**Background**

A rental firm hires out equipment for washing facades, soffits and high windows. Its customers now use lifts and rope access. It needs a battery-powered, hose-fed pressure-washing quadcopter with a spray wand. Hirers with a day's training fly it, load it into vans, set it down on rough ground and return it wet. The maker builds small aircraft. It has its own machining, sheet, tube, plastics and electronics shops, with regular suppliers of castings, mouldings, composites, gears, coatings and standard drives.

**Goals**

- Lift 10 kg of filled hose and fly for at least 8 minutes with it.
- Wash at 28 MPa and 10 l/min. The jet pushes back with about 40 N.
- Aim the jet at least 12° up and down in flight, at 10°/s or faster.
- Let the operator preset the jet by hand to at least 80° up or down.
- With the jet straight ahead, keep the nozzle at least 300 mm ahead of the rotor discs at every aim.
- Measure the distance to the wall down to 1.2 m from the nozzle.
- Change the battery within a minute, without tools.
- Let the depot replace propellers, motors, legs and the wand with hand tools.

**Constraints**

- 150 aircraft a year.
- At most 22 kg with battery, without hose, for a two-person lift.
- At most 2.0 m wide over the turning rotors.
- Packed for the van: at most 1.0 × 0.75 × 0.55 m. The wand may travel separately, up to 1.3 m long.
- The ground hose ends in an M22 × 1.5 nut with a 14 mm O-ring spigot. Nozzles have the quarter-inch quick plug.
- Spray and wall rebound reach every side. No water may collect at live parts.
- The hose may hang and swing freely, and must not upset the aircraft's trim.

## Design

**What the jet and the hose ask**

1. **Loads.** The jet leaves at √(2 × 28 MPa / 1000 kg/m³) = 237 m/s. At 0.167 kg/s it pushes back with 39 N, so I use 40 N. My first mass budget is 17.5 kg, but the pieces as sized come to about 21.3 kg and their leads to 0.6 kg, an estimate still to be weighed. I reckon with the full 22 kg. With the hose that is 32 kg, or 78 N a rotor. The worst case for the wand is the nozzle turned square to it.

2. **Rotors of 762 mm.** Loaded hover takes about 88 A from a 44.4 V, 16 Ah pack. Using 80% of the charge gives 16 × 0.8 / 88 h = 8.7 minutes. With 610 mm rotors the induced power rises by 762/610, to about 110 A and 7.0 minutes, which misses the target. Each motor reaches 147 N at 5 N m, 1.9 times the hover thrust. Loaded hover takes 2.7 N m, and a jet turned straight up asks 3.9 N m of the front motors. A stator stack of 18 mm holds only 2.4 N m continuously, so the stack is 30 mm high, for 2.4 × 30 / 18 = 4.0 N m.

3. **The hose hangs in the middle.** An M6 eye sits on the centre line between the four rotors, so 100 N of hose causes no trim. Hung from the tail, 0.3 m back, it would cost 30 N m. The water inlet faces aft, and the hose loops back to the eye.

**Arms that fold but don't rock**

4. **Folding in plan.** With fixed arms the motors alone span 2 × (490 + 44) mm = 1.07 m, even with the blades folded, and the van allows 1.0 m. Arms that fold down need 358 + 44 = 402 mm below a hinge that is 369 mm above the ground. So front arms fold back and rear arms forward, through 120°, and the blades swing in along them. Nothing latches the folded arms, and a loose one could swing out and strike or pinch whoever lifts the aircraft into the van. So each side needs a hook-and-loop strap, 1 m long, which isn't in the model yet. It goes round the rail beside the battery, takes a turn round the rear arm and closes round the front arm.

5. **A union nut carries the flight load.** At 147 N the rear hinge sees 147 × 0.358 = 53 N m. A latch would leave that to the pin, and 0.15 mm of play over a 12 mm lug lets an arm rock by 0.7°. Instead an M48 × 2 sleeve screws onto the fixed half and pulls the outer half home by a 90° cone. The pin's play keeps it unloaded in flight. The 35 × 32 mm carbon tube sees 147 N × 287 mm / 1,268 mm³ = 33 MPa at the cuff's mouth.

6. **Two decks with tubes between them.** A front arm brings 147 × 0.444 = 65 N m to its first frame bolt. A single 4 mm plate, 100 mm wide, would see 244 MPa. Two 2 mm decks, 37 mm apart between mid-planes, take it as a pull and a push of 1.8 kN, or 9 MPa over the same width. Rails and stubs are 35 mm square tube with 1.5 mm walls. Sleeves inside them take the bolts' clamping force.

**Aiming a metre of wand**

7. **The wand tilts, not the aircraft.** Tilting the aircraft by 15° would drive it toward or away from the wall with 314 × tan 15° = 84 N. A separate pitch axis leaves flight control free to balance the jet.

8. **Pitch drive.** A square jet gives 40 × 1.138 = 45.5 N m, and the wand's weight brings the total to 53 N m. The servo's 13 N m through 120:20 teeth, less 10%, gives 70. The teeth carry 53 / 0.09 = 590 N, or 628 N along the line of action, against 900 N allowed on the servo's shaft. Stalled against its stop at 15 N m, the servo would put 15 / 0.015 / cos 20° = 1,064 N on it, so the current limit must come down to 12 N m, which still gives 65 N m at the wand. The more loaded F6902 bearing takes about 0.5 kN. A post stops the sector at 15.5°, with about 5 mm left to radar and camera.

9. **Water enters along the pitch axis.** A pressure hose bent at every stroke would load the servo and tire. A steel pipe leads from the valve to a swivel on the axis, and the water goes on through the hollow cradle.

10. **Cold-drawn wand, screwed together.** At its thread root the 15 × 10 mm tube carries 43.3 N m on 185 mm³, which is 234 MPa of bending, and the pressure adds 31. Stem and tube are therefore stainless 304, cold drawn to a certified 500 MPa yield. That covers a steady load. Fatigue at the threads' notches must be worked out before release, and the wall must grow if it governs. Brazing could anneal them to about 205 MPa. They screw into a brass union with retaining compound, and a plain collar in the union steadies each one ahead of its thread.

11. **Hand-set nozzle.** A brass spindle carries the nozzle and turns in a brass elbow between two seals. A wave washer holds the setting and a pin stops it at 90° each way.

**Power and wires in the spray**

12. **Battery bay.** The pack drops between flared guides. A rib on one end prevents reversed fitting, and a spring plunger snaps over that rib. The anti-spark plug hangs outside the right rail, where it also serves as the isolator. It bears 300 A for 30 s against a 252 A peak.

13. **Arm leads inside the structure.** A power board under the rear canopy feeds the front arms through the rails and stubs, and the rear arms through their stubs. The leads run on inside hinges and arm tubes. Each speed controller sits in its motor pod, cooled through the pod's floor. Every pod has a plug inside the arm tube and a 5 mm drain near it. Flight electronics and wet payload are to have separate fused converters, still to be drawn on that board.

**Making 150 a year**

- Rails, stubs and bulkheads (6061-T6): stock tube, sawn and drilled in jigs.
- Decks, payload plate, cheeks and blade straps (6061-T6): laser-cut. The cheeks' bearing seats are bored afterwards.
- Guides, tray and brackets (5052): laser-cut and bent, with 2 mm inside radii.
- Hinge halves, sleeves, pods and hubs (6061-T6): turned or milled, because they carry threads, cones and fits.
- Skids, cross tubes and payload tubes (6063-T6): bent or coped in temper T4, as T6 would crack at the skids' 36 mm radius, then aged. The payload frame is TIG-welded before ageing and coating.
- Tube clamps (6063-T6) and battery blocks (acetal): sawn from profile, then drilled. The keyway in one battery block is milled. Gaskets and battery pad: cut from sheet.
- Canopies (ASA): thermoformed from 2 mm sheet, with 3° of draft.
- Blades and leg tees (PA6-GF30): injection-moulded. Blades are paired by weight and balanced.
- Sector (7075-T6) and pinion (42CrMo4): hobbed.
- Cradle, wand and water fittings (stainless 303 and 304, brass): turned or milled, for their threads and seal grooves.
- Bought: motors, controllers, battery, servo, valve, radar, camera, radio, carbon tubes, bearings, couplings, seals and arm straps.

**Order of assembly**

1. Build the battery bay and slide the rails through its collars.
2. Add lower decks, camera, power board, stubs and crush sleeves. Bolt on the upper decks.
3. Fit the flight electronics, then leg sockets, skids and the welded payload frame.
4. Slide in the wand mount, built on the bench. Fit the radar and screw in the wand.
5. Fit hinges, arm tubes and sleeves, then pull the leads through.
6. Plug in the motor pods, set them on their dowels and clamp them.
7. Fit hubs, blades, canopies and battery.

For service, a pod comes off with four screws and one plug, and a pair of blades with the strap's two screws and two pivot bolts. A skid is held by two socket bolts and two tees. The wand unscrews by the union's hexagon.

**Check against the brief**

- 10 kg of hose: lift met. Hover needs 2.7 N m and the jet turned straight up 3.9, against a continuous rating of 4.0. A motor that burns out drops the aircraft, so their heating is to be tested before it flies with any hose.
- 8 minutes: 8.7 calculated with the aircraft at 22 kg, to be tested. If it falls short, the rotors must grow, and the motors' stacks with them, as larger rotors ask more torque for the same lift.
- 28 MPa, 10 l/min: to be tested. Bought fittings are rated at 30 MPa or more, but the made parts need a pressure test.
- Aim: met in the air, 15° each way at 12°/s, measured from the aircraft. Holding against the jet leans it nose down, about 7° with all the hose and 10.5° with hardly any, so the nozzle must be preset about 9° up to keep 13° each way from the horizon.
- Preset by hand: met, 90° each way.
- Nozzle ahead of the discs: met, 365 mm of the 300 asked at 15° and more when level.
- Wall distance: within the radar's range, to be tested with the wand aimed down, where it crosses the radar's view. The radar reads from 2 m, which leaves about 1.0 m at the nozzle. Nearer than that the pilot has only the camera.
- Battery change within a minute: no tools needed, time to be tested.
- Depot repairs with hand tools: met.
- Mass: about 21.9 kg of 22 with leads, but without arm straps, converters and fuses, which leaves next to nothing over. To be weighed; if it is too much, the decks must be of carbon.
- Width over the rotors: met, 1.74 m of 2.0.
- Packed: met, about 0.88 × 0.64 × 0.48 m of 1.0 × 0.75 × 0.55, with a 1.18 m wand of 1.3.
- Hose: M22 × 1.5 thread and 14 mm seat, met. Quarter-inch nozzle coupler, met.
- Spray: grommets, gaskets and drains are provided, to be tested. Missed at the battery socket, a cup that opens upward: it needs a drain and a cap. The power board still lacks its coating.
- Rough ground: about 87 mm clear under the hose eye. The legs' strength in a hard landing is yet to be calculated.
- Free hose: static trim met. Swinging is to be flight-tested.

These weak spots stay open:

- On the ground the nozzle touches at about 10° down, so the controller must level the wand before landing. It needs a downward height sensor for that.
- A jet turned straight up leaves the front motors only 0.1 N m below their continuous rating. If they run too hot, the stack must be higher.
- The folded arms are safe to carry only with both straps on. A strap is long enough to reach a rotor, so it must come right off before the arms unfold, and the pilot leaves both in the van. A catch fixed to the rail must replace them before release.
- The wand's strength depends on its temper, so it must never be repaired by heat.
- Sizing wand and mount for the square jet, and making the decks of aluminium, costs mass.

design.py (build123d, millimetres) builds the pieces and their assembly, and ends with product, the parts list, where each made piece names the folder of its shop programs. Its other words: bodies: what moves as one, the first standing still; joins: how the copies of a body hold; joints: a tree, each at 0 in the pose drawn; stops: copies that meet at the end of a range; couples: gears, screws, belts and cables; cables: drawn only; order: each copy with the way it comes from, and how far; show: about six seconds of the product at work; yearly: how many are made in a year; spec: the ratings, loads, sizes and flows of such a product; drives: what moves each axis; tools: tool points with their payload; balances: it walks, flies, swims or balances. Part 1 of 4:

FILE: design.py
"""Hose-fed pressure-washing quadcopter. The lance points along -y; +x is the aircraft's left."""
import math
from collections import defaultdict, namedtuple
from contextlib import contextmanager

from build123d import *


X, Y, Z = Vector(1, 0, 0), Vector(0, 1, 0), Vector(0, 0, 1)
SIDES = (1, -1)
STANDING = (Align.CENTER, Align.CENTER, Align.MIN)
HANGING = (Align.CENTER, Align.CENTER, Align.MAX)
COARSE = {3: 0.5, 4: 0.7, 5: 0.8, 6: 1.0}
CLEAR = {3: 3.4, 4: 4.5, 5: 5.5, 6: 6.6}

# ---------------------------------------------------------------- sizes: frame
ARM_Z = 369
ROTOR_X, ROTOR_Y = 490, 500
FRONT_SWEEP, REAR_SWEEP = 45, 32.5
FRONT_REACH, REAR_REACH = 323, 358  # from the fold's split to the rotor axis
BOX, BOX_WALL, BOX_R = 35, 1.5, 2.5
CRUSH_D, CRUSH_BORE, CRUSH_L = 10, 7, BOX - BOX_WALL  # sleeves that take the bolts' pull inside the tubes
BOX_LOW, BOX_TOP = ARM_Z - BOX / 2, ARM_Z + BOX / 2
RAIL_X, RAIL_FRONT, RAIL_REAR = 136, -120.5, 253
RAIL_BOLT_YS = (-72, 187, 236)
RAIL_WIRE_Y, RAIL_WIRE_Z = 212, 2
LOOM_HOLE, WIRE_BORE = (128, -90), 12
LOOM_HOLES = [(s * LOOM_HOLE[0], LOOM_HOLE[1]) for s in SIDES]
FRONT_STUB, REAR_STUB = 190, 105
FRONT_STUB_BOLTS, REAR_STUB_BOLTS = (92, 130, 178), (46, 70, 94)  # from the outer end
STUB_WIRE_AT = 153
ANTENNA_AT, ANTENNA_STUD, ANTENNA_NUT = 57, 10, 3
BULKHEAD_W, BULKHEAD_YS, BULKHEAD_BOLT_XS = 20, (-72, 187), ((45, 104), (78, 98))
BULKHEAD_L = 2 * RAIL_X - BOX - 1
DECK_T, DECK_EDGE = 2, 0.3  # the cut edges are broken on both faces
DECK_LOW, DECK_TOP = BOX_LOW - DECK_T, BOX_TOP + DECK_T
FRONT_DECK = [(112, -244), (173, -210), (198, -185), (198, -168), (181, -120), (153, -103), (153, -54)]
REAR_DECK = [(153, 171), (153, 250), (121, 300), (96, 320)]
HUB_WINDOW, HUB_WINDOW_Y = (124, 108), 254
DROP_HOLE, COAX_HOLE, GROMMET_D = (48, -120), (-48, -120), 22
DROP_D, DROP_LANES, COAX_D, COAX_LANE = 3.5, [(2, 4), (-4, 2), (4, -2), (-2, -4)], 2, 3
NOSE_WINDOW, NOSE_WINDOW_Y = (176, 82), -131
POST = (20, 12)
POST_X, POST_YS, POST_HOLE_X = 53, (-238, 314), 5

# ---------------------------------------------------------------- sizes: canopies
SKIRT_Z, CANOPY_WALL, CANOPY_DRAFT = 342, 2, 3
CORNER_R, EAVE_R, CREASE_R = 14, 5, 25
ARM_NOTCH_W, BAY_NOTCH_W, BAY_NOTCH_Z = BOX + 2, 2 * RAIL_X + BOX + 2, DECK_TOP + 4.2
# Half outlines at the skirt. The recess in the nose runs out through the roof
FRONT_PLAN = [(66, -252), (74, -256), (116, -255), (177, -219), (208, -188), (207, -165), (189, -114), (162, -98), (162, -55), (86, -61),
              (68, -78)]
REAR_PLAN = [(54, 181), (66, 173), (168, 173), (162, 228), (162, 262), (135, 304), (96, 334), (74, 334), (64, 328)]
# Roof rows: y, height of the ridge, the shoulder (x, z), the foot of the shoulder (x, z), height of the wing
FRONT_ROOF = [(-266, 412, (84, 408), (118, 402), 398), (-212, 438, (108, 428), (140, 410), 401), (-158, 452, (124, 439), (156, 414), 403),
              (-104, 455, (134, 440), (166, 419), 406), (-50, 449, (140, 432), (172, 419), 408)]
REAR_ROOF = [(165, 453, (108, 438), (130, 419), 402), (210, 451, (106, 435), (130, 418), 401), (255, 442, (100, 431), (127, 415), 399),
             (300, 432, (92, 422), (121, 409), 396), (345, 413, (82, 407), (114, 399), 392)]
ROOF_HALF = 220
NOSE_SCREW_Z = 364
SIDE_SCREWS = ((-76, 379), (243, 362))  # y, z
GASKET_W, GASKET_T = 7, 6  # squeezed by 30%
TAIL_GASKET_W, TAIL_SQUEEZE = 18, 2.5

# ---------------------------------------------------------------- sizes: battery bay
BATTERY, BATTERY_Y, BATTERY_TOP, BATTERY_LID = (152, 96, 224), 86.5, 446, 42
BATTERY_LOW = BATTERY_TOP - BATTERY[2]
BAY = BATTERY[1] + 1
SHEET_T, SHEET_R, PAD_T = 2, 2, 3
TRAY_Z, TRAY_H, TRAY_W = BATTERY_LOW - PAD_T - SHEET_T, 20, BATTERY[0] + 1 + 2 * SHEET_T
TRAY_LIPS, TRAY_BOLT_X, TRAY_BOLT_Z = (130, 70), 50, 13
GUIDE_BOLT_X, GUIDE_BOLT_DZ = 108, 11
FLARE_Z, FLARE_L, FLARE_ANGLE = BOX_TOP + 3, 12, 30  # lead-in of the guides
SPACER_X, SPACER_Z, SPACER_W, SPACER_H, SPACER_RAMP = BATTERY[0] / 2 + 0.5, 335, 10, 30, (7, 12)
SPACER_SCREWS = [(SPACER_W / 2, -16), (SPACER_W / 2, -25)]
COLLAR_T, COLLAR_RIM, COLLAR_EAR, COLLAR_PLAY = 8, 3, 17, 0.2
PILLAR_L = BULKHEAD_YS[1] - BULKHEAD_W / 2 - (BATTERY_Y + BAY / 2 + SHEET_T)
LATCH_BLOCK_W, LATCH_Z, LATCH_THREAD, LATCH_PIN_D, LATCH_STROKE = 18, 316, (10, 11), 6, 6  # M10 x 1 plunger
KEY_RIB, KEY_RIB_H = (6, 20), 70  # on the pack's left end
PLUG_AT, PLUG = Vector(-RAIL_X - BOX / 2 - 11, 142, 364), (14, 28)
LEAD_ROOT, LEAD_D = Vector(-74, 62, 438), 16
BOOT, BOOT_AT = (20, 32, 28), Vector(6, -8, -60)

# ---------------------------------------------------------------- sizes: landing gear
SKID_D, SKID_WALL, SKID_R = 18, 1.2, 36
GEAR_Y, LEG_Y, KNEE_Z = 51, 158, 300
LEG_SPLAY, LEG_RAKE = 12, 23.5
HUMP_Z, HUMP_TOP, HUMP_FOOT = 68, 66, 108
SOCKET_D, SOCKET_FLANGE, SOCKET_H, SOCKET_FLOOR, SOCKET_BOLT = 24, 32, 38, 12, 22
CROSS_D, CROSS_WALL, CROSS_R, CROSS_Z, TEE_Z = 18, 1.5, 54, 111, 123
TEE_L, TEE_BRANCH, TEE_WALL, TEE_GAP, TEE_TUBE_END = 38, 40, 2.5, 0.2, 11
TEE_BOLT, TEE_SCREW, TEE_WEB = 29, (15, 15), 3.5
TEE_PEG = (4, 2)  # enters the leg, so that the tee can't creep along it
PAYLOAD_D, PAYLOAD_X, COPE_LAND = 16, 75, 5.5
CLAMP_W, CLAMP_L, CLAMP_H, CLAMP_GAP, CLAMP_BOLT = 32, 16, 12, 0.4, 12.5
PLATE_T, PLATE_Y, PLATE_CLAMP_Y = 4, 4, 128
PLATE_HALF = [(92, -146), (92, -110), (66, -110), (52, -92), (52, 92), (66, 110), (92, 110), (92, 146)]
PLATE_LOW = CROSS_Z + CLAMP_H
PLATE_TOP = PLATE_LOW + PLATE_T
EYE_D, EYE_BORE = 36, 20  # DIN 580 M6 under the middle of the four rotors: the hose hangs from it by a sling
RADAR, RADAR_Y, RADAR_Z, RADAR_CLAMP_X, RADAR_BOLT = (56, 18, 56), -249, 131, 29, 17
CAMERA, CAMERA_Y, CAMERA_Z, CAMERA_LAMP_X = (92, 42, 26), -219, 282, 32
CAMERA_BRACKET_W, CAMERA_FLANGE, CAMERA_WEB_Y, CAMERA_BOLT_Y, CAMERA_BOLT_XS = 64, 24, -176, -193, (-22, 0, 22)

# ---------------------------------------------------------------- sizes: arm fold (z along the arm from the split, x toward the pin)
ARM_D, ARM_WALL = 35, 1.5
PLUG_W, PLUG_L, NOSE_L, NOSE_D = BOX - 2 * BOX_WALL - 0.2, 36, 29, 45.8
PLUG_R, PLUG_SCREW_X, PLUG_SCREW_ATS = 2, 10.5, (7, 26)
# The sleeve screws onto the root and draws the cuff home by its cone, so that sleeve and split faces carry the flight loads
LOCK_D, LOCK_PITCH, LOCK_SPAN, LOCK_RELIEF = 48, 2, (-23, -12), 45  # M48 x 2
PIN_X, PIN_D, PIN_L, BUSH_D, PIN_PLAY = 16.5, 4, 20, 6, 0.15  # the play leaves the pin unloaded when the arm is locked
LUG_R, LUG_W, LUG_PLAY, NOTCH_X, NOTCH_L, NOTCH_R = 4.5, 12, 0.1, 7.2, 11.1, 2.7
PLUG_BORE, EDGE_BUSH = (20, 42), (9.6, 8)
LIGHTENING_D, LIGHTENING_R, LIGHTENING_DEPTHS = 11, 14.5, (20, 11)  # in the split faces of root and cuff
FLANGE_L, CUFF_L, CUFF_D, BAND_D, CUFF_FLOOR = 12, 71, 40, 41, 17
CUFF_WAIST, CUFF_RIVETS, CUFF_SEAT = (43, 59), (37, 65), 20.1
RIVET_D, RIVET_HEAD = 3.2, 6
RING_AT, RING_GROOVE = 21.5, (38.6, 2)  # greased O-ring, squeezed by 10%, that keeps the sleeve from creeping
SLEEVE_D, SLEEVE_L, SLEEVE_AT, SLEEVE_TAPER, SLEEVE_END_D, SLEEVE_RIM = 55, 51, -26.5, 12, 49, 3
SLEEVE_BORE, SLEEVE_NECK, SHOULDER_D, SHOULDER_T = LOCK_D - LOCK_PITCH, BAND_D + 0.3, 49, 1.5
FLUTES, FLUTE_D, FLUTE_DEPTH = 16, 10, 1.2
FOLD, SLEEVE_TRAVEL = 120, 46

# ---------------------------------------------------------------- sizes: propulsion (z on the rotor axis from the arm's axis, the arm toward -x)
MOTOR_D, POD_LOW, POD_TOP, POD_FLOOR, POD_WALL = 88, -14, 7, -12, 2
NECK_R, NECK_END, TUBE_END, NECK_GAP, CAP_END = 21, -95, -50, 0.4, -45
EAR_Y, EAR_L, EAR_T, CAP_EAR_T, EAR_BOLT_Y, EAR_BOLT_XS, NECK_BLEND = 30, 23, 9, 8, 26, (-88, -78), 6.5
KEEL_Z, KEEL_HALF, LAMP_X = -23, 16, -38
KEEL = [(TUBE_END, -KEEL_HALF), (-24, -KEEL_HALF), (-14, -8), (-14, 8), (-24, KEEL_HALF), (TUBE_END, KEEL_HALF)]
MOTOR_BOLT_R, MOTOR_BOLT_SEAT, POD_BOSS_R = 36, -7.5, 6
POD_WIRE_Z, POD_WIRE_D, POD_CORNER = -6.3, 10, 4.5
POD_DOWEL, POD_DOWEL_X = (4, 6), -78  # enters the arm tube: it sets the rotor's axis upright and keeps the pod on
POD_PLUG, POD_PLUG_X = (40, 12, 20), -103  # in the arm tube
ARM_DRAIN_D, ARM_DRAIN_X = 5, -58  # through tube and neck: it lets out the spray that enters at the clamp's slit
STATOR_D, STATOR_Z, STATOR_H, SLOTS, MAGNETS = 81, 16, 30, 36, 42  # the stack's height sets the continuous torque
MOTOR_BEARING, MOTOR_BEARING_ZS = (12, 24, 6), (12, 42)  # 6901
BELL_Z, BELL_EDGE, BELL_TOP = 10, 52, 55
HUB_PCD, HUB_PILOT = 31, 10
HUB_FLANGE, HUB_LEDGE, HUB_H, HUB_W, HUB_END_R, HUB_BLOCK = (36, 3), 7, 15, 20, 13, 22.5
STRAP_T, STRAP_SCREW_X = 4, 17
BLADE_X, BLADE_T, BLADE_ROOT_R, BLADE_BUSH_D, BLADE_WASHER_T = 35, 6, 12, 8, 0.6
SPRING_GAP = HUB_H - HUB_LEDGE - BLADE_T - 2 * BLADE_WASHER_T  # for the wave washer
CAMBER = 0.04
BLADE_SWING, STOW_TOES = 90, (14, 4)  # stowed blades point this far outboard of a front and of a rear arm
# Blade rows: distance from the pivot, leading edge, trailing edge, pitch angle, thickness, thickness of the edges, rise
BLADE_ROWS = [(13, 11, -11, 0, 6, 3, 0), (30, 11, -14, 10, 5.2, 1.8, 0), (50, 13, -25, 18, 4.6, 1, 0), (74, 16, -35, 20.5, 4.4, 0.9, 0),
              (105, 18, -34, 18.5, 4.2, 0.9, 0), (150, 17, -28, 15.5, 3.9, 0.9, 0), (200, 15, -23, 13, 3.4, 0.9, 0.5),
              (250, 13, -19, 11, 2.9, 0.9, 1), (295, 11, -15, 9.5, 2.4, 0.9, 1.5), (330, 9, -11, 8.5, 1.9, 0.9, 2),
              (346, 2, -8, 8, 1.4, 0.9, 2)]

# ---------------------------------------------------------------- sizes: lance (z along the lance from its pivot)
PIVOT_Y, PIVOT_Z, LANCE_RISE, LANCE_SWING = -100, 223, 2.3, 15
CHEEK_T, CHEEK_XS = 5, (-15, 40)  # inner faces
VALVE_CHEEK = [(-122, PLATE_TOP), (-14, PLATE_TOP), (-14, 205), (-70, 250), (-108, 250), (-122, 236)]
SERVO_CHEEK = [(-90, PLATE_TOP), (-14, PLATE_TOP), (27, 172), (27, 204), (10, 218), (-90, 245), (-110, 245), (-122, 233), (-122, 208)]
CHEEK_VENTS = [(-112, 198), (-100, 196), (-88, 198), (-76, 238), (-72, 226), (-76, 214), (-60, 230), (-58, 216)]
CHEEK_WINDOW, CHEEK_WINDOW_AT = (46, 38), (-58, 168)
BLOCK_YS, BLOCK_L, BLOCK_H, BLOCK_BOLT_Y = (-80, -24), 20, 12, 4.5
BLOCK_X = sum(CHEEK_XS) / 2
# With the nozzle swivelled square to the lance, the 40 N jet and the lance's weight put 53 N m on the pitch axis
PITCH_BEARING, BEARING_FLANGE, END_PLAY = (15, 28, 7), (30.5, 1.5), 0.15  # F6902
DRUM_D, DRUM_SPAN, DRUM_FLANGE, DRUM_COLLAR, GEAR_X = 28, (-12.5, 12), 44, 18, 20
STOP_R, STOP_D = 60, 10
# At 53 N m the teeth carry 590 N: 55 MPa at the sector's roots, 77 at the pinion's, 410 on the flanks, which are greased
MODULE, WHEEL_TEETH, SECTOR_TEETH, PINION_TEETH, GEAR_W, BACKLASH = 1.5, 120, 15, 20, 16, 0.1
SECTOR_BOLT_R, SECTOR_WEB, SECTOR_RIM, SECTOR_DOWEL, SECTOR_WINDOW, PINION_HUB = 17, 8, 78, (5, 16), (37, 20), (22, 8)
MESH_ANGLE, MESH_CENTRES = -20, MODULE * (WHEEL_TEETH + PINION_TEETH) / 2  # behind and below the pivot
SERVO_D, SERVO_L, SERVO_PCD, SERVO_BOSS, SERVO_SHAFT, SERVO_KEY = 52, 100, 42, 28, 12, (4, 7.5)
VALVE, VALVE_X, VALVE_Y, VALVE_BACK, VALVE_PORT_Z, VALVE_SCREW_YS = (30, 92, 48), -36, -92, 77, 20, (16, 52)
OUTLET_Y, OUTLET_Z = 66, 33
FEED_D, FEED_WALL, FEED_R, COUPLING_L, COUPLING_STOP = 8, 1.5, 16, 25, 10  # ISO 8434-1, size 8 L
WATER_BORE, FINE = 6, 1
PORT_D, PORT_PITCH, PORT_DEPTH, SPIGOT_L = 12, 1.5, 13, 10  # M12 x 1.5 ports
HOLDER_D, HOLDER_SEAT, HOLDER_FLOOR, HOLDER_MOUTH, BRAZE_GAP = 22, 20, 17, 60, 0.1
# Stem and tube have their strength from cold drawing: they are screwed into the union, never brazed or welded
STEM_D, STEM_WALL = 14, 4
STEM_SEAL_AT, STEM_GROOVE = 14.5, (11.6, 3)  # for an O-ring and, on its dry side, a back-up ring
LANCE_D, LANCE_WALL, LANCE_THREAD_L = 15, 2.5, 10
UNION_AF, UNION_AT, UNION_L = 21, 167, 32
UNION_LAP, UNION_PLAY, UNION_RELIEF = 15, 0.1, (0.3, 2)  # sockets M14 x 1 and M15 x 1, each behind a plain collar
UNION_COLLAR = UNION_LAP - LANCE_THREAD_L
ADAPTER_AF, ADAPTER_AT, ADAPTER_L = 20, 1058, 33
STEM_SPAN = (HOLDER_FLOOR - SPIGOT_L, UNION_AT + UNION_LAP)
LANCE_SPAN = (UNION_AT + UNION_L - UNION_LAP, ADAPTER_AT + LANCE_THREAD_L)
NIPPLE_D, NIPPLE_L = 19, 22
ELBOW_STEM, ELBOW_STEM_D, BARREL_D, BARREL_W, SPINDLE_D = 25, 18, 19, 21, 12
SWIVEL_AT = ADAPTER_AT + ADAPTER_L + NIPPLE_L + ELBOW_STEM
SEAL_X, SEAL_GROOVE, BACKUP_T, WAIST_W = 6.6, (9.6, 3), 1, 5
NOZZLE_SWING, SWIVEL_PIN, SWIVEL_PIN_R, SWIVEL_PIN_ANGLE = 90, (2, 6), 8.3, 45
HEAD_D, HEAD_END, JET_X = 20, 32.5, 21.5
G14_D, G14_PITCH, G14_DEPTH, G14_STUD = 13.16, 1.337, 12, 10  # G1/4 port, ISO 1179-1
INLET_AF, INLET_PITCH, INLET_STUD, INLET_THREAD = 24, 1.5, (14, 13), (22, 16)  # M14 x 1.5 into the valve, M22 x 1.5 for the hose
HOSE_SEAT_D, HOSE_SEAT_L = 14, 12  # takes the 14 mm spigot of an M22 hose; bored, with a lead-in for its O-ring

# ---------------------------------------------------------------- sizes: electronics
BOARD, BOARD_Y, BOARD_LIFT, BOARD_BOLT = (112, 88, 2), 260, 6, (51, 39)
BOARD_TOP = BOX_LOW + BOARD_LIFT + BOARD[2]
ARM_PLUG_XS, SIGNAL_PLUG_XS = (19, 42), (21, 32)  # front and rear arms
ARM_PLUG_Y, SIGNAL_PLUG_Y, LOOM_PLUG_X = 1, -15, 7.5
MAIN_PAD, ARM_PLUG_PITCH, POWER_HOLE = (12, -31), 11, 6
MAIN_D, MAIN_GROMMET_D, LANE_Z = 7, 11, 408
LEAD_CLAMP, LEAD_WAY = Vector(-42, 203, 319), Vector(6, 5, 0).normalized()
CLIP_AT = Vector(54, -112, PLATE_TOP + 3)
CONTROLLER, CONTROLLER_Y = (54, 72, 18), -143
RECEIVER, RECEIVER_AT = (40, 52, 14), (-62, -176)
SATELLITE_D, SATELLITE_AT = 50, (66, -184)


def tan(degrees):
    return math.tan(math.radians(degrees))


def polar(radius, degrees):
    return radius * math.cos(math.radians(degrees)), radius * math.sin(math.radians(degrees))


def both_sides(half):
    """A closed outline from its +x half."""
    return [*half, *((-x, y) for x, y in reversed(half))]


# ---------------------------------------------------------------- features that many pieces share
Bore = namedtuple("Bore", "at along d depth pitch blind reamed sink", defaults=(0, False, False, 0))


def plain(at, along, d, depth, **more):
    return Bore(Vector(at), Vector(along), d, depth, **more)


def tapped(at, along, d, depth, pitch=None, blind=False):
    return Bore(Vector(at), Vector(along), d, depth, pitch or COARSE[d], blind)


def core_depth(hole):
    """A blind thread's core hole runs two pitches further."""
    return hole.depth + 2 * hole.pitch * hole.blind


def drill(holes):
    for hole in holes:
        with Locations(Plane(hole.at, z_dir=hole.along)):
            Cylinder(hole.d / 2, hole.depth, align=STANDING, mode=Mode.SUBTRACT)
            if hole.pitch and hole.blind:
                Cylinder((hole.d - hole.pitch) / 2, core_depth(hole), align=STANDING, mode=Mode.SUBTRACT)
            if hole.sink:
                Cone(hole.sink / 2, 0, hole.sink / 2, align=STANDING, mode=Mode.SUBTRACT)


def outline(points, plane=Plane.XY, radius=0):
    with BuildSketch(plane) as sketch:
        with BuildLine():
            Polyline(*points, close=True)
        make_face()
        if radius:
            fillet(sketch.vertices(), radius)
    return sketch.sketch


def spin(profile, mode=Mode.ADD):
    """Revolves (diameter, z) points about z."""
    revolve(outline([(d / 2, z) for d, z in profile], Plane.XZ), Axis.Z, mode=mode)


def groove(d, z0, z1):
    spin([(d, z0), (2 * d, z0), (2 * d, z1), (d, z1)], Mode.SUBTRACT)


def solid_of(profile):
    """Closes a turned profile on its axis."""
    return [(0, profile[0][1]), *profile, (0, profile[-1][1])]


def slab(size, at=(0, 0, 0), radius=0, mode=Mode.ADD):
    """An upright block with round corners, standing on at."""
    w, d, h = size
    corners = [(at[0] + i * w / 2, at[1] + j * d / 2) for i, j in ((-1, -1), (1, -1), (1, 1), (-1, 1))]
    extrude(outline(corners, Plane.XY.offset(at[2]), radius), h, dir=Z, mode=mode)


def rod(at, along, d, length, mode=Mode.ADD):
    with Locations(Plane(Vector(at), z_dir=along)):
        Cylinder(d / 2, length, align=STANDING, mode=mode)


def ring(bore, d, length):
    with BuildPart() as piece:
        spin([(bore, 0), (d, 0), (d, length), (bore, length)])
    return piece.part


def box_section(plane, width=BOX):
    with BuildSketch(plane) as section:
        RectangleRounded(width, BOX, BOX_R)
        RectangleRounded(width - 2 * BOX_WALL, BOX - 2 * BOX_WALL, BOX_R - BOX_WALL, mode=Mode.SUBTRACT)
    return section.sketch


def bent_tube(corners, d, wall, radius, holes):
    with BuildPart() as tube:
        with BuildLine() as path:
            here = corners[0]
            for before, corner, after in zip(corners, corners[1:], corners[2:]):
                into, out = (corner - before).normalized(), (after - corner).normalized()
                setback = radius * tan(into.get_angle(out) / 2)
                Line(here, corner - into * setback)
                here = corner + out * setback
                TangentArc(corner - into * setback, here, tangent=into)
            Line(here, corners[-1])
        with BuildSketch(Plane(corners[0], z_dir=corners[1] - corners[0])):
            Circle(d / 2)
            Circle(d / 2 - wall, mode=Mode.SUBTRACT)
        sweep(path=path.wire())
        drill(holes)
    return tube.part


# ---------------------------------------------------------------- the four arms
class Arm(namedtuple("Arm", "name side front hub_angle blade_angles")):
    """Front arms fold back and rear arms forward, so that they nest beside the rails."""

    @property
    def heading(self):
        sweep = -FRONT_SWEEP if self.front else REAR_SWEEP
        return sweep if self.side > 0 else 180 - sweep

    @property
    def reach(self):
        return FRONT_REACH if self.front else REAR_REACH

    @property
    def sleeve_run(self):
        return self.reach + NECK_END - SLEEVE_END

    @property
    def fold(self):
        """1 if the arm folds anticlockwise, seen from above; its rotor turns the other way."""
        return self.side if self.front else -self.side

    @property
    def motor(self):
        return Location((self.side * ROTOR_X, -ROTOR_Y if self.front else ROTOR_Y, ARM_Z), self.heading)

    @property
    def split(self):
        return self.motor * Pos(-self.reach, 0, 0)

    @property
    def stub_plan(self):
        return self.stub * Pos(0, 0, -ARM_Z)

    @property
    def hinge(self):
        return self.split * Location(Plane((0, 0, 0), x_dir=Y * self.fold, z_dir=X))

    @property
    def stub(self):
        return self.split * Pos(-NOSE_L, 0, 0)

    @property
    def rotor(self):
        return self.motor * Rot(0, 0, self.hub_angle - self.heading)


ARMS = [Arm("front left", 1, True, 139, (0, 0)), Arm("front right", -1, True, 41, (1, 0)),
        Arm("rear left", 1, False, 29, (2, -1)), Arm("rear right", -1, False, 94, (-3, 3))]


# ---------------------------------------------------------------- canopies
def plan_face(plan, z, inset):
    """The canopy's outline at height z, drawn in by the draft and by inset."""
    rim = outline(both_sides(plan), Plane.XY.offset(z), CORNER_R).face().outer_wire()
    shift = inset + (z - SKIRT_Z) * tan(CANOPY_DRAFT)
    return Face(rim.offset_2d(-shift) if shift else rim)


def roof_section(y, ridge, shoulder, foot, wing, inset):
    """Ridge, crowned top, shoulder and wing, lowered by inset."""
    floor = SKIRT_Z - 40
    with BuildSketch(Plane.XZ.offset(-y)) as section:
        with BuildLine():
            for s in SIDES:
                edge = (s * (shoulder[0] - inset / 3), shoulder[1] - inset)
                ThreePointArc((0, ridge - inset), (edge[0] / 2, ridge - inset - (ridge - shoulder[1]) / 3), edge)
                Polyline(edge, (s * (foot[0] - inset / 3), foot[1] - inset), (s * ROOF_HALF, wing - inset), (s * ROOF_HALF, floor))
            Line((-ROOF_HALF, floor), (ROOF_HALF, floor))
        make_face()
        fillet(section.vertices().filter_by(lambda v: 1 < abs(v.X) < ROOF_HALF - 1), CREASE_R)
        fillet(section.vertices().filter_by(lambda v: abs(v.X) < 1), 10 * CREASE_R)
    return section.sketch


def canopy_body(plan, roof, inset=0, low=SKIRT_Z):
    """The solid under a canopy's outer skin or, with inset, under its inner one."""
    with BuildPart() as body:
        loft([plan_face(plan, z, inset) for z in (low, SKIRT_Z + 125)], ruled=True)
        loft([roof_section(*row, inset) for row in roof], mode=Mode.INTERSECT)
        walls = body.faces().filter_by(lambda f: abs(f.normal_at().Z) < 0.1)
        tops = body.faces().filter_by(lambda f: f.normal_at().Z > 0.1)
        fillet([e for e in walls.edges() if e in tops.edges()], EAVE_R - inset)
    return body.part


def canopy_notches(front):
    """Where stubs and rails pass the skirt: (place, length, width, top)."""
    stubs = [(arm.stub_plan * Pos(-(70 if front else 20), 0), 26, ARM_NOTCH_W, BOX_TOP + 1) for arm in ARMS if arm.front == front]
    return [*stubs, (Location((0, -67 if front else 178, 0), 90), 36, BAY_NOTCH_W, BAY_NOTCH_Z)]


def canopy_screws(front):
    """Points on the outer skin, each with its way outward."""
    (y, z), end = SIDE_SCREWS[not front], -1 if front else 1
    nose = abs(FRONT_PLAN[0][1] if front else REAR_PLAN[-1][1]) - (NOSE_SCREW_Z - SKIRT_Z) * tan(CANOPY_DRAFT)
    flank = REAR_PLAN[4][0] - (z - SKIRT_Z) * tan(CANOPY_DRAFT)
    return [*((Vector(s * (POST_X - POST_HOLE_X), end * nose, NOSE_SCREW_Z), Y * end) for s in SIDES),
            *((Vector(s * flank, y, z), X * s) for s in SIDES)]


def canopy_holes(front):
    return [plain(at + out * 0.5, -out, CLEAR[4], CANOPY_WALL + 1.5) for at, out in canopy_screws(front)]


def canopy(plan, roof, front):
    skin, room = canopy_body(plan, roof), canopy_body(plan, roof, CANOPY_WALL, SKIRT_Z - 5)
    with BuildPart() as shell:
        add(skin)
        add(room, mode=Mode.SUBTRACT)
        for place, length, width, top in canopy_notches(front):
            with Locations(place):
                Box(length, width, top, align=STANDING, mode=Mode.SUBTRACT)
        drill(canopy_holes(front))
    return shell.part


def make_front_canopy():
    return canopy(FRONT_PLAN, FRONT_ROOF, True)


def make_rear_canopy():
    return canopy(REAR_PLAN, REAR_ROOF, False)


def gasket(plan, front):
    """Foam under the canopy's edge toward the battery bay"""
    middle = CANOPY_WALL / 2
    edges = [plan_face(plan, DECK_TOP, middle + s * GASKET_W / 2) for s in SIDES]
    place, length, width, _ = canopy_notches(front)[-1]
    with BuildPart() as strip:
        extrude(edges[1], GASKET_T, dir=Z)
        extrude(edges[0], GASKET_T, dir=Z, mode=Mode.SUBTRACT)
        with Locations(place):
            Box(length, width - 12, 2 * DECK_TOP, align=STANDING, mode=Mode.INTERSECT)
    return strip.part


def make_front_gasket():
    return gasket(FRONT_PLAN, True)


def make_rear_gasket():
    return gasket(REAR_PLAN, False)


def make_tail_gasket():
    """Foam on the lower deck, from stub to stub, that closes the gap to the canopy's skirt"""
    outer, inner = (plan_face(REAR_PLAN, BOX_LOW, CANOPY_WALL - TAIL_SQUEEZE + w) for w in (0, TAIL_GASKET_W))
    with BuildPart() as strip:
        extrude(outer, GASKET_T, dir=Z)
        extrude(inner, GASKET_T, dir=Z, mode=Mode.SUBTRACT)
        for arm in ARMS[2:]:
            split(bisect_by=Plane(arm.stub * Location(Plane.ZX.offset(arm.side * BOX / 2))), keep=Keep.TOP if arm.side > 0 else Keep.BOTTOM)
            slab((*POST, GASKET_T), (arm.side * POST_X, POST_YS[1], BOX_LOW), mode=Mode.SUBTRACT)
    return strip.part


# ---------------------------------------------------------------- blades
def camber_point(row, share, hand):
    """A point of a blade's mean line; share runs from the leading edge (0) to the trailing edge (1)."""
    x, lead, trail, angle, _, _, rise = row
    y = lead + (trail - lead) * share
    camber = 4 * CAMBER * (lead - trail) * share * (1 - share) if angle else 0
    return Vector(x, hand * y, rise + y * tan(angle) + camber)


def blade_section(row, hand):
    thick, edge = row[4:6]
    shares = (0, 0.06, 0.18, 0.35, 0.6, 0.82, 1)
    fullness = (0, 0.5, 0.87, 1, 0.78, 0.4, 0) if row[3] else (0, 0.25, 0.62, 0.9, 0.93, 0.62, 0)
    top, low = ([camber_point(row, t, hand) + Z * (s * (edge + (thick - edge) * f) / 2) for t, f in zip(shares, fullness)] for s in SIDES)
    return Face(Wire([Edge.make_spline(top, parameters=shares), Edge.make_line(top[-1], low[-1]), Edge.make_spline(low, parameters=shares),
                      Edge.make_line(low[0], top[0])]))


def blade(hand):
    with BuildPart() as piece:
        with BuildSketch():
            Circle(BLADE_ROOT_R + 0.3)
            Rectangle(BLADE_ROWS[0][0] + 0.5, 2 * BLADE_ROOT_R + 0.6, align=(Align.MIN, Align.CENTER))
            split(bisect_by=Plane.YZ.offset(0.1 - BLADE_ROOT_R))  # flat for the gate
        extrude(amount=BLADE_T / 2, both=True, taper=2)
        loft([blade_section(row, hand) for row in BLADE_ROWS])
        Cylinder(BLADE_BUSH_D / 2 + 0.1, 2 * BLADE_T, mode=Mode.SUBTRACT)
    return piece.part


def make_blade_ccw():
    return blade(1)


def make_blade_cw():
    return blade(-1)


# ---------------------------------------------------------------- frame
def through_box(x, y, d):
    return plain((x, y, BOX / 2), -Z, d, BOX)


def sleeved(x, y, d):
    """A bolt's way through a tube: the crush sleeve drops through the top wall and stands on the bottom one."""
    return [through_box(x, y, CLEAR[d]), plain((x, y, BOX / 2), -Z, CRUSH_D + 0.1, BOX_WALL)]


def rivet_nut_hole(at, along, d):
    return plain(at, along, d + 2, BOX_WALL, sink=d + 3)


LEG_TOPS = [(s * RAIL_X, GEAR_Y + t * LEG_Y) for s in SIDES for t in SIDES]
SOCKET_SCREWS = [(PLUG_AT.Y + s * (PLUG[1] / 2 + 5), PLUG_AT.Z - 5) for s in SIDES]


def rail_holes(side):
    outer = side * BOX / 2
    holes = [hole for y in RAIL_BOLT_YS for hole in sleeved(0, y, 5)] + [hole for _, y in LEG_TOPS[:2] for hole in sleeved(0, y, 6)]
    holes += [plain((-outer, RAIL_WIRE_Y, RAIL_WIRE_Z), X * side, GROMMET_D, BOX_WALL)]
    holes += [rivet_nut_hole((outer, y, z - ARM_Z), X * -side, 4) for y, z in SIDE_SCREWS]
    holes += [plain((side * (LOOM_HOLE[0] - RAIL_X), LOOM_HOLE[1], BOX / 2), -Z, WIRE_BORE, BOX_WALL)]
    if side > 0:
        return holes
    return holes + [rivet_nut_hole((outer, y, z - ARM_Z), X, 3) for y, z in SOCKET_SCREWS]


def rail(side):
    with BuildPart() as tube:
        extrude(box_section(Plane.XZ), 2 * RAIL_REAR, both=True)
        split(bisect_by=Plane((0, RAIL_FRONT, 0), z_dir=(side * tan(FRONT_SWEEP), 1, 0)))
        split(bisect_by=Plane((0, RAIL_REAR, 0), z_dir=(side * tan(REAR_SWEEP), -1, 0)))
        drill(rail_holes(side))
    return tube.part


def make_left_rail():
    return rail(1)


def make_right_rail():
    return rail(-1)


def stub_holes(front):
    holes = [hole for at in (FRONT_STUB_BOLTS if front else REAR_STUB_BOLTS) for hole in sleeved(-at, 0, 5)]
    holes += [through_box(-at, s * PLUG_SCREW_X, CLEAR[3]) for at in PLUG_SCREW_ATS for s in SIDES]
    if front:
        holes += [plain((-STUB_WIRE_AT, BOX / 2, 0), -Y, GROMMET_D, BOX), plain((-ANTENNA_AT, 0, -BOX / 2), Z, 6.2, BOX_WALL)]
    return holes


def stub(length, front):
    with BuildPart() as tube:
        extrude(box_section(Plane.YZ), -length)
        drill(stub_holes(front))
    return tube.part


def make_front_stub():
    return stub(FRONT_STUB, True)


def make_rear_stub():
    return stub(REAR_STUB, False)


BULKHEAD_HOLES = [[hole for x in xs for s in SIDES for hole in sleeved(s * x, 0, 5)] for xs in BULKHEAD_BOLT_XS]
PILLAR_HOLES = [rivet_nut_hole((s * GUIDE_BOLT_X, -BULKHEAD_W / 2, t * GUIDE_BOLT_DZ), Y, 4) for s in SIDES for t in SIDES]


def bulkhead(holes):
    with BuildPart() as tube:
        extrude(box_section(Plane.YZ, BULKHEAD_W), BULKHEAD_L / 2, both=True)
        drill(holes)
    return tube.part


def make_front_bulkhead():
    return bulkhead(BULKHEAD_HOLES[0])


def make_rear_bulkhead():
    return bulkhead(BULKHEAD_HOLES[1] + PILLAR_HOLES)


def make_crush_sleeve():
    return ring(CRUSH_BORE, CRUSH_D, CRUSH_L)


def deck_bolts(front):
    """The M5 bolts that clamp rails, stubs and bulkhead between two decks."""
    spots = [(arm.stub * Pos(-at, 0, 0)).position
             for arm in ARMS if arm.front == front for at in (FRONT_STUB_BOLTS if front else REAR_STUB_BOLTS)]
    return [*((p.X, p.Y) for p in spots), *((s * RAIL_X, y) for s in SIDES for y in RAIL_BOLT_YS if (y < 0) == front),
            *((s * x, BULKHEAD_YS[not front]) for x in BULKHEAD_BOLT_XS[not front] for s in SIDES)]


def deck(front, holes=(), window=None):
    with BuildPart() as plate:
        with BuildSketch():
            add(outline(both_sides(FRONT_DECK if front else REAR_DECK), radius=5))
            with Locations(*deck_bolts(front)):
                Circle(CLEAR[5] / 2, mode=Mode.SUBTRACT)
            with Locations(*((s * RAIL_X, GEAR_Y + (-LEG_Y if front else LEG_Y)) for s in SIDES)):
                Circle(CLEAR[6] / 2, mode=Mode.SUBTRACT)
            with Locations(*((s * (POST_X + POST_HOLE_X), POST_YS[not front]) for s in SIDES)):
                Circle(CLEAR[4] / 2, mode=Mode.SUBTRACT)
            for spot, d in holes:
                with Locations(spot):
                    Circle(d / 2, mode=Mode.SUBTRACT)
            if window:
                with Locations((0, NOSE_WINDOW_Y if front else HUB_WINDOW_Y)):
                    RectangleRounded(*window, 12, mode=Mode.SUBTRACT)
        extrude(amount=DECK_T)
    return plate.part


MAIN_HOLES = [(s * MAIN_PAD[0], BOARD_Y + MAIN_PAD[1]) for s in SIDES]
BOARD_BOLTS = [(s * BOARD_BOLT[0], t * BOARD_BOLT[1]) for s in SIDES for t in SIDES]


def make_front_upper_deck():
    return deck(True, [*((spot, WIRE_BORE) for spot in LOOM_HOLES), (DROP_HOLE, GROMMET_D), (COAX_HOLE, GROMMET_D)])


def make_front_lower_deck():
    return deck(True, [((x, CAMERA_BOLT_Y), CLEAR[3]) for x in CAMERA_BOLT_XS[::2]], NOSE_WINDOW)


def make_rear_upper_deck():
    return deck(False, window=HUB_WINDOW)


def make_rear_lower_deck():
    return deck(False, [*((spot, MAIN_GROMMET_D) for spot in MAIN_HOLES), ((LEAD_CLAMP.X, LEAD_CLAMP.Y), CLEAR[4]),
                        *(((x, BOARD_Y + y), 4.2) for x, y in BOARD_BOLTS)])


POST_HOLES = [*(tapped((POST_HOLE_X, 0, s * BOX / 2), Z * -s, 4, 9, blind=True) for s in SIDES),
              tapped((-POST_HOLE_X, POST[1] / 2, NOSE_SCREW_Z - ARM_Z), -Y, 4, POST[1])]


def make_canopy_post():
    with BuildPart() as post:
        Box(*POST, BOX)
        drill(POST_HOLES)
    return post.part


# ---------------------------------------------------------------- battery bay
def make_battery_guide():
    """Drawn lying down: y is the height above the floor, and the top flares toward +z, away from the pack."""
    wide, narrow, low = RAIL_X - BOX / 2 - 1, SPACER_X + SPACER_W + 2, SPACER_Z - SPACER_H - 3
    bolts = [*((GUIDE_BOLT_X, ARM_Z + s * GUIDE_BOLT_DZ) for s in SIDES), *((SPACER_X + x, SPACER_Z + z) for x, z in SPACER_SCREWS),
             (TRAY_BOLT_X, TRAY_Z + SHEET_T - TRAY_BOLT_Z)]
    up, out = polar(FLARE_L, FLARE_ANGLE)
    with BuildPart() as plate:
        with BuildSketch():
            add(outline(both_sides([(TRAY_LIPS[0] / 2, TRAY_Z + SHEET_T - TRAY_H), (TRAY_LIPS[0] / 2, low - 28), (narrow, low),
                                    (narrow, BOX_LOW), (wide, BOX_LOW), (wide, BOX_TOP)]), radius=3))
            with Locations((-56, ARM_Z), (56, ARM_Z)):
                SlotOverall(70, 14, mode=Mode.SUBTRACT)
            with Locations((0, (TRAY_Z + BOX_LOW) / 2)):
                RectangleRounded(96, 104, 14, mode=Mode.SUBTRACT)
            with Locations(*both_sides(bolts)):
                Circle(CLEAR[4] / 2, mode=Mode.SUBTRACT)
        extrude(amount=SHEET_T)
        extrude(bent_strip([(BOX_TOP - SHEET_T, SHEET_T / 2), (FLARE_Z, SHEET_T / 2), (FLARE_Z + up, SHEET_T / 2 + out)], Plane.YZ),
                TRAY_LIPS[0] / 2, both=True)
    return plate.part


COLLAR_HOLES = [tapped((GUIDE_BOLT_X - RAIL_X, s * GUIDE_BOLT_DZ, COLLAR_T / 2), -Z, 4, COLLAR_T) for s in SIDES]
COLLAR_SET_HOLE = tapped((-BOX / 2 - COLLAR_EAR, 0, 0), X, 4, COLLAR_EAR)


def make_guide_collar():
    with BuildPart() as collar:
        slab((BOX + COLLAR_RIM + COLLAR_EAR, BOX + 2 * COLLAR_RIM, COLLAR_T), ((COLLAR_RIM - COLLAR_EAR) / 2, 0, -COLLAR_T / 2), 3)
        slab((BOX + COLLAR_PLAY, BOX + COLLAR_PLAY, COLLAR_T), (-COLLAR_PLAY / 2, 0, -COLLAR_T / 2), BOX_R, Mode.SUBTRACT)
        drill([*COLLAR_HOLES, COLLAR_SET_HOLE])
    return collar.part


def bent_strip(points, plane):
    """The section of a bent sheet whose middle runs through points."""
    with BuildSketch(plane) as section:
        with BuildLine() as middle:
            FilletPolyline(*points, radius=SHEET_R + SHEET_T / 2)
        path = middle.wire()
        left, right = (path.offset_2d(SHEET_T / 2, side=side, closed=False) for side in (Side.LEFT, Side.RIGHT))
        ends = [Edge.make_line(p, min((right @ 0, right @ 1), key=lambda q: (q - p).length)) for p in (left @ 0, left @ 1)]
        make_face([*left.edges(), *right.edges(), *ends])
    return section.sketch


def make_battery_tray():
    with BuildPart() as tray:
        for span, lip, plane, end in ((BAY, TRAY_LIPS[0], Plane.YZ, SHEET_T - TRAY_H), (TRAY_W, TRAY_LIPS[1], Plane.XZ, TRAY_H)):
            half = (span - SHEET_T) / 2
            extrude(bent_strip([(-half, end), (-half, SHEET_T / 2), (half, SHEET_T / 2), (half, end)], plane), lip / 2, both=True)
        slab((100, 44, SHEET_T), radius=10, mode=Mode.SUBTRACT)
        drill([plain((s * TRAY_BOLT_X, -BAY / 2, SHEET_T - TRAY_BOLT_Z), Y, CLEAR[4], BAY) for s in SIDES])
    return tray.part


def make_battery_pad():
    with BuildPart() as pad:
        slab((TRAY_LIPS[0], BAY - 12, PAD_T), radius=6)
        slab((100, 44, PAD_T), radius=10, mode=Mode.SUBTRACT)
    return pad.part


SPACER_HOLES = [tapped((x, s * BAY / 2, z), Y * -s, 4, 15.5, blind=True) for x, z in SPACER_SCREWS for s in SIDES]
KEYWAY = (KEY_RIB[0] + 0.5, KEY_RIB[1] + 2)
LATCH_HOLE = tapped((LATCH_BLOCK_W, 0, LATCH_Z - SPACER_Z), -X, LATCH_THREAD[0], LATCH_BLOCK_W - KEYWAY[0], FINE)


def spacer_section(width):
    """x runs outward from the pack's end and z down from the top; the ramp leads the pack in."""
    return [(0, -SPACER_H), (width, -SPACER_H), (width, 0), (SPACER_RAMP[0], 0), (0, -SPACER_RAMP[1])]


def make_bay_spacer():
    with BuildPart() as spacer:
        extrude(outline(spacer_section(SPACER_W), Plane.XZ), BAY / 2, both=True)
        drill(SPACER_HOLES)
    return spacer.part


def make_latch_block():
    """Only this side has a way for the pack's rib, so a reversed pack doesn't go in."""
    with BuildPart() as block:
        extrude(outline(spacer_section(LATCH_BLOCK_W), Plane.XZ), BAY / 2, both=True)
        slab((*KEYWAY, SPACER_H), (KEYWAY[0] / 2, 0, -SPACER_H), mode=Mode.SUBTRACT)
        drill([*SPACER_HOLES, LATCH_HOLE])
    return block.part


# ---------------------------------------------------------------- landing gear
def leg_point(z, end=1):
    """The axis of a left leg at height z, measured from the middle of the gear."""
    return Vector(RAIL_X + (KNEE_Z - z) * tan(LEG_SPLAY), end * (LEG_Y + (KNEE_Z - z) * tan(LEG_RAKE)), z)

def skid_half(end):
    foot, hump = leg_point(SKID_D / 2, end), leg_point(HUMP_Z)
    return [Vector(RAIL_X, end * LEG_Y, DECK_LOW - SOCKET_FLOOR), leg_point(KNEE_Z, end), foot, Vector(foot.X, end * HUMP_FOOT, foot.Z),
            Vector(hump.X, end * HUMP_TOP, HUMP_Z)]


SKID_PATH = skid_half(-1) + skid_half(1)[::-1]
SKID_HOLES = [plain((RAIL_X + SKID_D / 2, s * LEG_Y, DECK_LOW - SOCKET_BOLT), -X, 4.2, SKID_D) for s in SIDES]


def make_skid():
    return bent_tube(SKID_PATH, SKID_D, SKID_WALL, SKID_R, SKID_HOLES + PEG_HOLES)


SOCKET_PROFILE = [(SOCKET_D - 1, SOCKET_H), (SOCKET_D, SOCKET_H - 0.5), (SOCKET_D, 9), (SOCKET_FLANGE, 3), (SOCKET_FLANGE, 0)]
SOCKET_BORE = [(SKID_D + 1.2, SOCKET_H), (SKID_D + 0.2, SOCKET_H - 0.5), (SKID_D + 0.2, SOCKET_FLOOR)]
SOCKET_HOLES = [tapped((0, 0, 0), Z, 6, SOCKET_FLOOR), plain((SOCKET_D / 2, 0, SOCKET_BOLT), -X, 4.2, SOCKET_D)]


def turned(profile, bore=None, holes=()):
    with BuildPart() as piece:
        spin(solid_of(profile))
        if bore:
            spin(solid_of(bore), Mode.SUBTRACT)
        drill(holes)
    return piece.part


def make_leg_socket():
    return turned(SOCKET_PROFILE, SOCKET_BORE, SOCKET_HOLES)


def tee_plane(side):
    """A front tee: x along the cross tube's end, y along the leg."""
    flip = lambda v: Vector(side * v.X, v.Y, v.Z)
    branch, leg = flip(Vector(-1, 0, -tan(LEG_SPLAY))), flip(leg_point(KNEE_Z, -1) - leg_point(TEE_Z, -1))
    return Plane(flip(leg_point(TEE_Z, -1)), x_dir=branch, z_dir=branch.cross(leg) * -side)


LEFT_TEES = [tee_plane(1), Plane(Rot(0, 0, 180) * Location(tee_plane(-1)))]
PEG_HOLES = [plain(tee.from_local_coords((0, 0, SKID_D / 2)), -tee.z_dir, TEE_PEG[0] + 0.2, SKID_D) for tee in LEFT_TEES]


def cross_end(side):
    tee = tee_plane(side)
    return [tee.origin + tee.x_dir * TEE_TUBE_END, tee.origin + tee.x_dir * ((CROSS_Z - TEE_Z) / tee.x_dir.Z)]


CROSS_Y = leg_point(TEE_Z).Y
CROSS_PATH = cross_end(-1) + cross_end(1)[::-1]
CROSS_HOLES = [plain(tee.from_local_coords((TEE_BOLT, 0, CROSS_D / 2)), -tee.z_dir, 4.2, CROSS_D) for tee in map(tee_plane, SIDES)]
CROSS_HOLES += [plain((s * PAYLOAD_X, CROSS_D / 2 - CROSS_Y, CROSS_Z), -Y, 4, CROSS_WALL + 1) for s in SIDES]  # weld vents


def make_cross_tube():
    return bent_tube(CROSS_PATH, CROSS_D, CROSS_WALL, CROSS_R, CROSS_HOLES)


def make_payload_tube():
    with BuildPart() as tube:
        with BuildSketch(Plane.YZ):
            Circle(PAYLOAD_D / 2)
            Circle(PAYLOAD_D / 2 - CROSS_WALL, mode=Mode.SUBTRACT)
        extrude(amount=CROSS_Y - COPE_LAND, both=True)
        with Locations((CROSS_Y, 0, 0), (-CROSS_Y, 0, 0)):
            Cylinder(CROSS_D / 2 + 0.05, 2 * CROSS_D, mode=Mode.SUBTRACT)
    return tube.part


TEE_BOSSES = [((TEE_BOLT, 0), 4, CROSS_D / 2 + TEE_WALL + 0.5), *(((TEE_SCREW[0], s * TEE_SCREW[1]), 3, TEE_WEB) for s in SIDES)]


def inside_corners(part):
    def hollow(edge):
        normals = [face.normal_at(edge @ 0.5) for face in part.faces() if edge in face.edges()]
        return normals[0].get_angle(normals[-1]) > 10 and part.is_inside(edge @ 0.5 + (normals[0] - normals[-1]) * 0.05)
    return part.edges().filter_by(hollow)


def tee_body():
    """The outside of half a tee, with its screw holes, above the plane of the tubes."""
    leg_r, branch_r = SKID_D / 2 + TEE_WALL + 0.3, CROSS_D / 2 + TEE_WALL
    with BuildPart() as body:
        rod((0, -TEE_L, 0), Y, 2 * leg_r, 2 * TEE_L)
        rod((0, 0, 0), X, 2 * branch_r, 2 * TEE_BRANCH)
        extrude(outline([(0, -TEE_L), (TEE_SCREW[0] + 5, -TEE_L), (TEE_SCREW[0] + 5, TEE_L), (0, TEE_L)]), TEE_WEB, taper=2)
        extrude(outline([(-TEE_L, -TEE_L / 2), (TEE_BRANCH, -TEE_L / 2), (TEE_BRANCH, TEE_L / 2), (-TEE_L, TEE_L / 2)],
                        Plane.XY.offset(TEE_GAP)), TEE_L, taper=1.5, mode=Mode.INTERSECT)
        with Locations((TEE_BOLT, 0, TEE_WEB)):
            Cone(4.9, 4.6, TEE_BOSSES[0][2] - TEE_WEB, align=STANDING)
        fillet(inside_corners(body.part), 0.7)
        drill([plain((*spot, top), -Z, CLEAR[d], top) for spot, d, top in TEE_BOSSES])
    return body.part


def tee_seats():
    with BuildPart() as seats:
        rod((0, -TEE_L / 2 - 4, 0), Y, SKID_D, TEE_L + 8)
        rod((4, 0, 0), X, CROSS_D, TEE_BRANCH)
        rod((0, 0, SKID_D / 2 - TEE_PEG[1]), Z, TEE_PEG[0], SKID_D, Mode.SUBTRACT)
    return seats.part


def make_tee_half():
    with BuildPart() as half:
        add(tee_body())
        add(tee_seats(), mode=Mode.SUBTRACT)
    return half.part


CLAMP_HOLES = [plain((s * CLAMP_BOLT, 0, CLAMP_H), -Z, CLEAR[3], CLAMP_H) for s in SIDES]


def clamp_half(d):
    with BuildPart() as half:
        with BuildSketch(Plane.XZ) as section:
            with Locations((0, CLAMP_GAP)):
                Rectangle(CLAMP_W, CLAMP_H - CLAMP_GAP, align=(Align.CENTER, Align.MIN))
            Circle(d / 2, mode=Mode.SUBTRACT)
            fillet(section.vertices(), 0.6)
        extrude(amount=CLAMP_L / 2, both=True)
        drill(CLAMP_HOLES)
    return half.part


def make_tube_clamp():
    return clamp_half(PAYLOAD_D)


def make_radar_clamp():
    return clamp_half(CROSS_D)


PLATE_CLAMPS = [(s * PAYLOAD_X, PLATE_Y + t * PLATE_CLAMP_Y) for s in SIDES for t in SIDES]


def make_payload_plate():
    with BuildPart() as plate:
        with BuildSketch():
            add(outline([(x, PLATE_Y + y) for x, y in both_sides(PLATE_HALF)], radius=4))
            with Locations((0, 80)):
                RectangleRounded(50, 62, 8, mode=Mode.SUBTRACT)
            with Locations(*((x + s * CLAMP_BOLT, y) for x, y in PLATE_CLAMPS for s in SIDES)):
                Circle(CLEAR[3] / 2, mode=Mode.SUBTRACT)
            Circle(CLEAR[6] / 2, mode=Mode.SUBTRACT)
            with Locations(*((BLOCK_X, y) for y in BLOCK_SCREW_YS), *((VALVE_X, VALVE_Y + y) for y in VALVE_SCREW_YS)):
                Circle(CLEAR[5] / 2, mode=Mode.SUBTRACT)
        extrude(amount=PLATE_T)
    return plate.part


RADAR_SHELF = CROSS_Z - CLAMP_H - SHEET_T
RADAR_BRACKET_W = 2 * RADAR_CLAMP_X + CLAMP_L
RADAR_BOLTS = [(s * RADAR_BOLT, RADAR_Z + t * RADAR_BOLT) for s in SIDES for t in SIDES]


def make_radar_bracket():
    tube_y, wall_y = GEAR_Y - CROSS_Y, RADAR_Y + SHEET_T / 2
    with BuildPart() as bracket:
        extrude(bent_strip([(tube_y + 18, RADAR_SHELF + SHEET_T / 2), (wall_y, RADAR_SHELF + SHEET_T / 2), (wall_y, RADAR_Z + 25)],
                           Plane.YZ), RADAR_BRACKET_W / 2, both=True)
        extrude(outline(both_sides([(26, RADAR_Y), (26, tube_y - 34), (RADAR_BRACKET_W / 2, tube_y - 18),
                                    (RADAR_BRACKET_W / 2, tube_y + 18)])), 2 * RADAR_Z, dir=Z, mode=Mode.INTERSECT)
        slab((34, 36, SHEET_T), (0, tube_y - 16, RADAR_SHELF), 6, Mode.SUBTRACT)
        drill([plain((s * RADAR_CLAMP_X, tube_y + t * CLAMP_BOLT, RADAR_SHELF), Z, CLEAR[3], SHEET_T) for s in SIDES for t in SIDES])
        drill([plain((0, RADAR_Y, RADAR_Z), Y, 14, SHEET_T), *(plain((x, RADAR_Y, z), Y, CLEAR[3], SHEET_T) for x, z in RADAR_BOLTS)])
    return bracket.part


CAMERA_TOP = CAMERA_Z + CAMERA[2] / 2


def make_camera_bracket():
    low, top = CAMERA_TOP + SHEET_T / 2, DECK_LOW - SHEET_T / 2
    with BuildPart() as bracket:
        extrude(bent_strip([(CAMERA_WEB_Y - CAMERA_FLANGE, low), (CAMERA_WEB_Y, low), (CAMERA_WEB_Y, top),
                            (CAMERA_WEB_Y - CAMERA_FLANGE, top)], Plane.YZ), CAMERA_BRACKET_W / 2, both=True)
        drill([plain((x, CAMERA_BOLT_Y, CAMERA_TOP), Z, CLEAR[3], DECK_LOW - CAMERA_TOP) for x in CAMERA_BOLT_XS])
    return bracket.part


# ---------------------------------------------------------------- arm fold
def lug_block(x0, y0, y1, z0, z1, radius=0, mode=Mode.SUBTRACT):
    """A block from x0 out past the hinge's rim."""
    slab((LOCK_D, y1 - y0, z1 - z0), (x0 + LOCK_D / 2, (y0 + y1) / 2, z0), radius, mode)


ROOT_LIGHTENING, CUFF_LIGHTENING = ([plain(polar(LIGHTENING_R, 90 + 60 * k), way, LIGHTENING_D, depth, blind=True) for k in range(4)]
                                    for way, depth in zip((-Z, Z), LIGHTENING_DEPTHS))
ROOT_PROFILE = [(NOSE_D - 1, LUG_R), (NOSE_D, LUG_R - 0.5), (NOSE_D, LOCK_SPAN[1]), (LOCK_D, LOCK_SPAN[1] - 1.1), (LOCK_D, LOCK_SPAN[0]),
                (LOCK_RELIEF, LOCK_SPAN[0]), (LOCK_RELIEF, SHOULDER_T - NOSE_L), (SHOULDER_D, SHOULDER_T - NOSE_L), (SHOULDER_D, -NOSE_L)]
ROOT_BORES = [plain((0, 0, LUG_R), -Z, WIRE_BORE, LUG_R + NOSE_L + PLUG_L), plain((0, 0, -NOSE_L - PLUG_L), Z, *PLUG_BORE, blind=True)]
ROOT_HOLES = [tapped((s * PLUG_SCREW_X, t * PLUG_W / 2, -NOSE_L - at), Y * -t, 3, 8, blind=True)
              for at in PLUG_SCREW_ATS for s in SIDES for t in SIDES]
PIN_SPOT = plain((PIN_X, PIN_L / 2 + 9, 0), -Y, 6, 9, blind=True)
PIN_HOLE = plain((PIN_X, PIN_L / 2, 0), -Y, PIN_D - 0.02, PIN_L + 9, reamed=True)


def make_hinge_root():
    slot = LUG_W / 2 + LUG_PLAY
    with BuildPart() as root:
        spin(solid_of(ROOT_PROFILE))
        slab((PLUG_W, PLUG_W, PLUG_L), (0, 0, -NOSE_L - PLUG_L), PLUG_R)
        chamfer(root.edges().group_by(Axis.Z)[0], 0.5)
        lug_block(PIN_X - LUG_R - LOCK_D, -LOCK_D, LOCK_D, 0, LUG_R)
        lug_block(NOTCH_X, -slot, slot, -NOTCH_L, LUG_R, NOTCH_R)
        drill([*ROOT_BORES, *ROOT_LIGHTENING, PIN_SPOT, PIN_HOLE, *ROOT_HOLES])
    return root.part


def on_cone(d):
    """A point of the 90 degree seat between cuff and sleeve."""
    return d, FLANGE_L + (NOSE_D - d) / 2


CUFF_PROFILE = [(BAND_D - 1, CUFF_L), (BAND_D, CUFF_L - 0.5), (BAND_D, CUFF_WAIST[1]), (CUFF_D, CUFF_WAIST[1]), (CUFF_D, CUFF_WAIST[0]),
                (BAND_D, CUFF_WAIST[0]), on_cone(BAND_D), on_cone(NOSE_D), (NOSE_D, -LUG_R)]
RING_SEAT = (RING_GROOVE[0], RING_AT - RING_GROOVE[1] / 2, RING_AT + RING_GROOVE[1] / 2)
CUFF_BORE = [(ARM_D + 1.1, CUFF_L), (ARM_D + 0.1, CUFF_L - 0.5), (ARM_D + 0.1, CUFF_FLOOR), (WIRE_BORE, CUFF_FLOOR), (WIRE_BORE, -LUG_R)]
BUSH_HOLE = plain((PIN_X, LUG_W / 2, 0), -Y, BUSH_D - 0.03, LUG_W, reamed=True)
CUFF_HOLES = [plain((s * BAND_D / 2, 0, z), X * -s, RIVET_D + 0.1, 4, sink=RIVET_HEAD + BAND_D - 2 * CUFF_SEAT)
              for z in CUFF_RIVETS for s in SIDES]
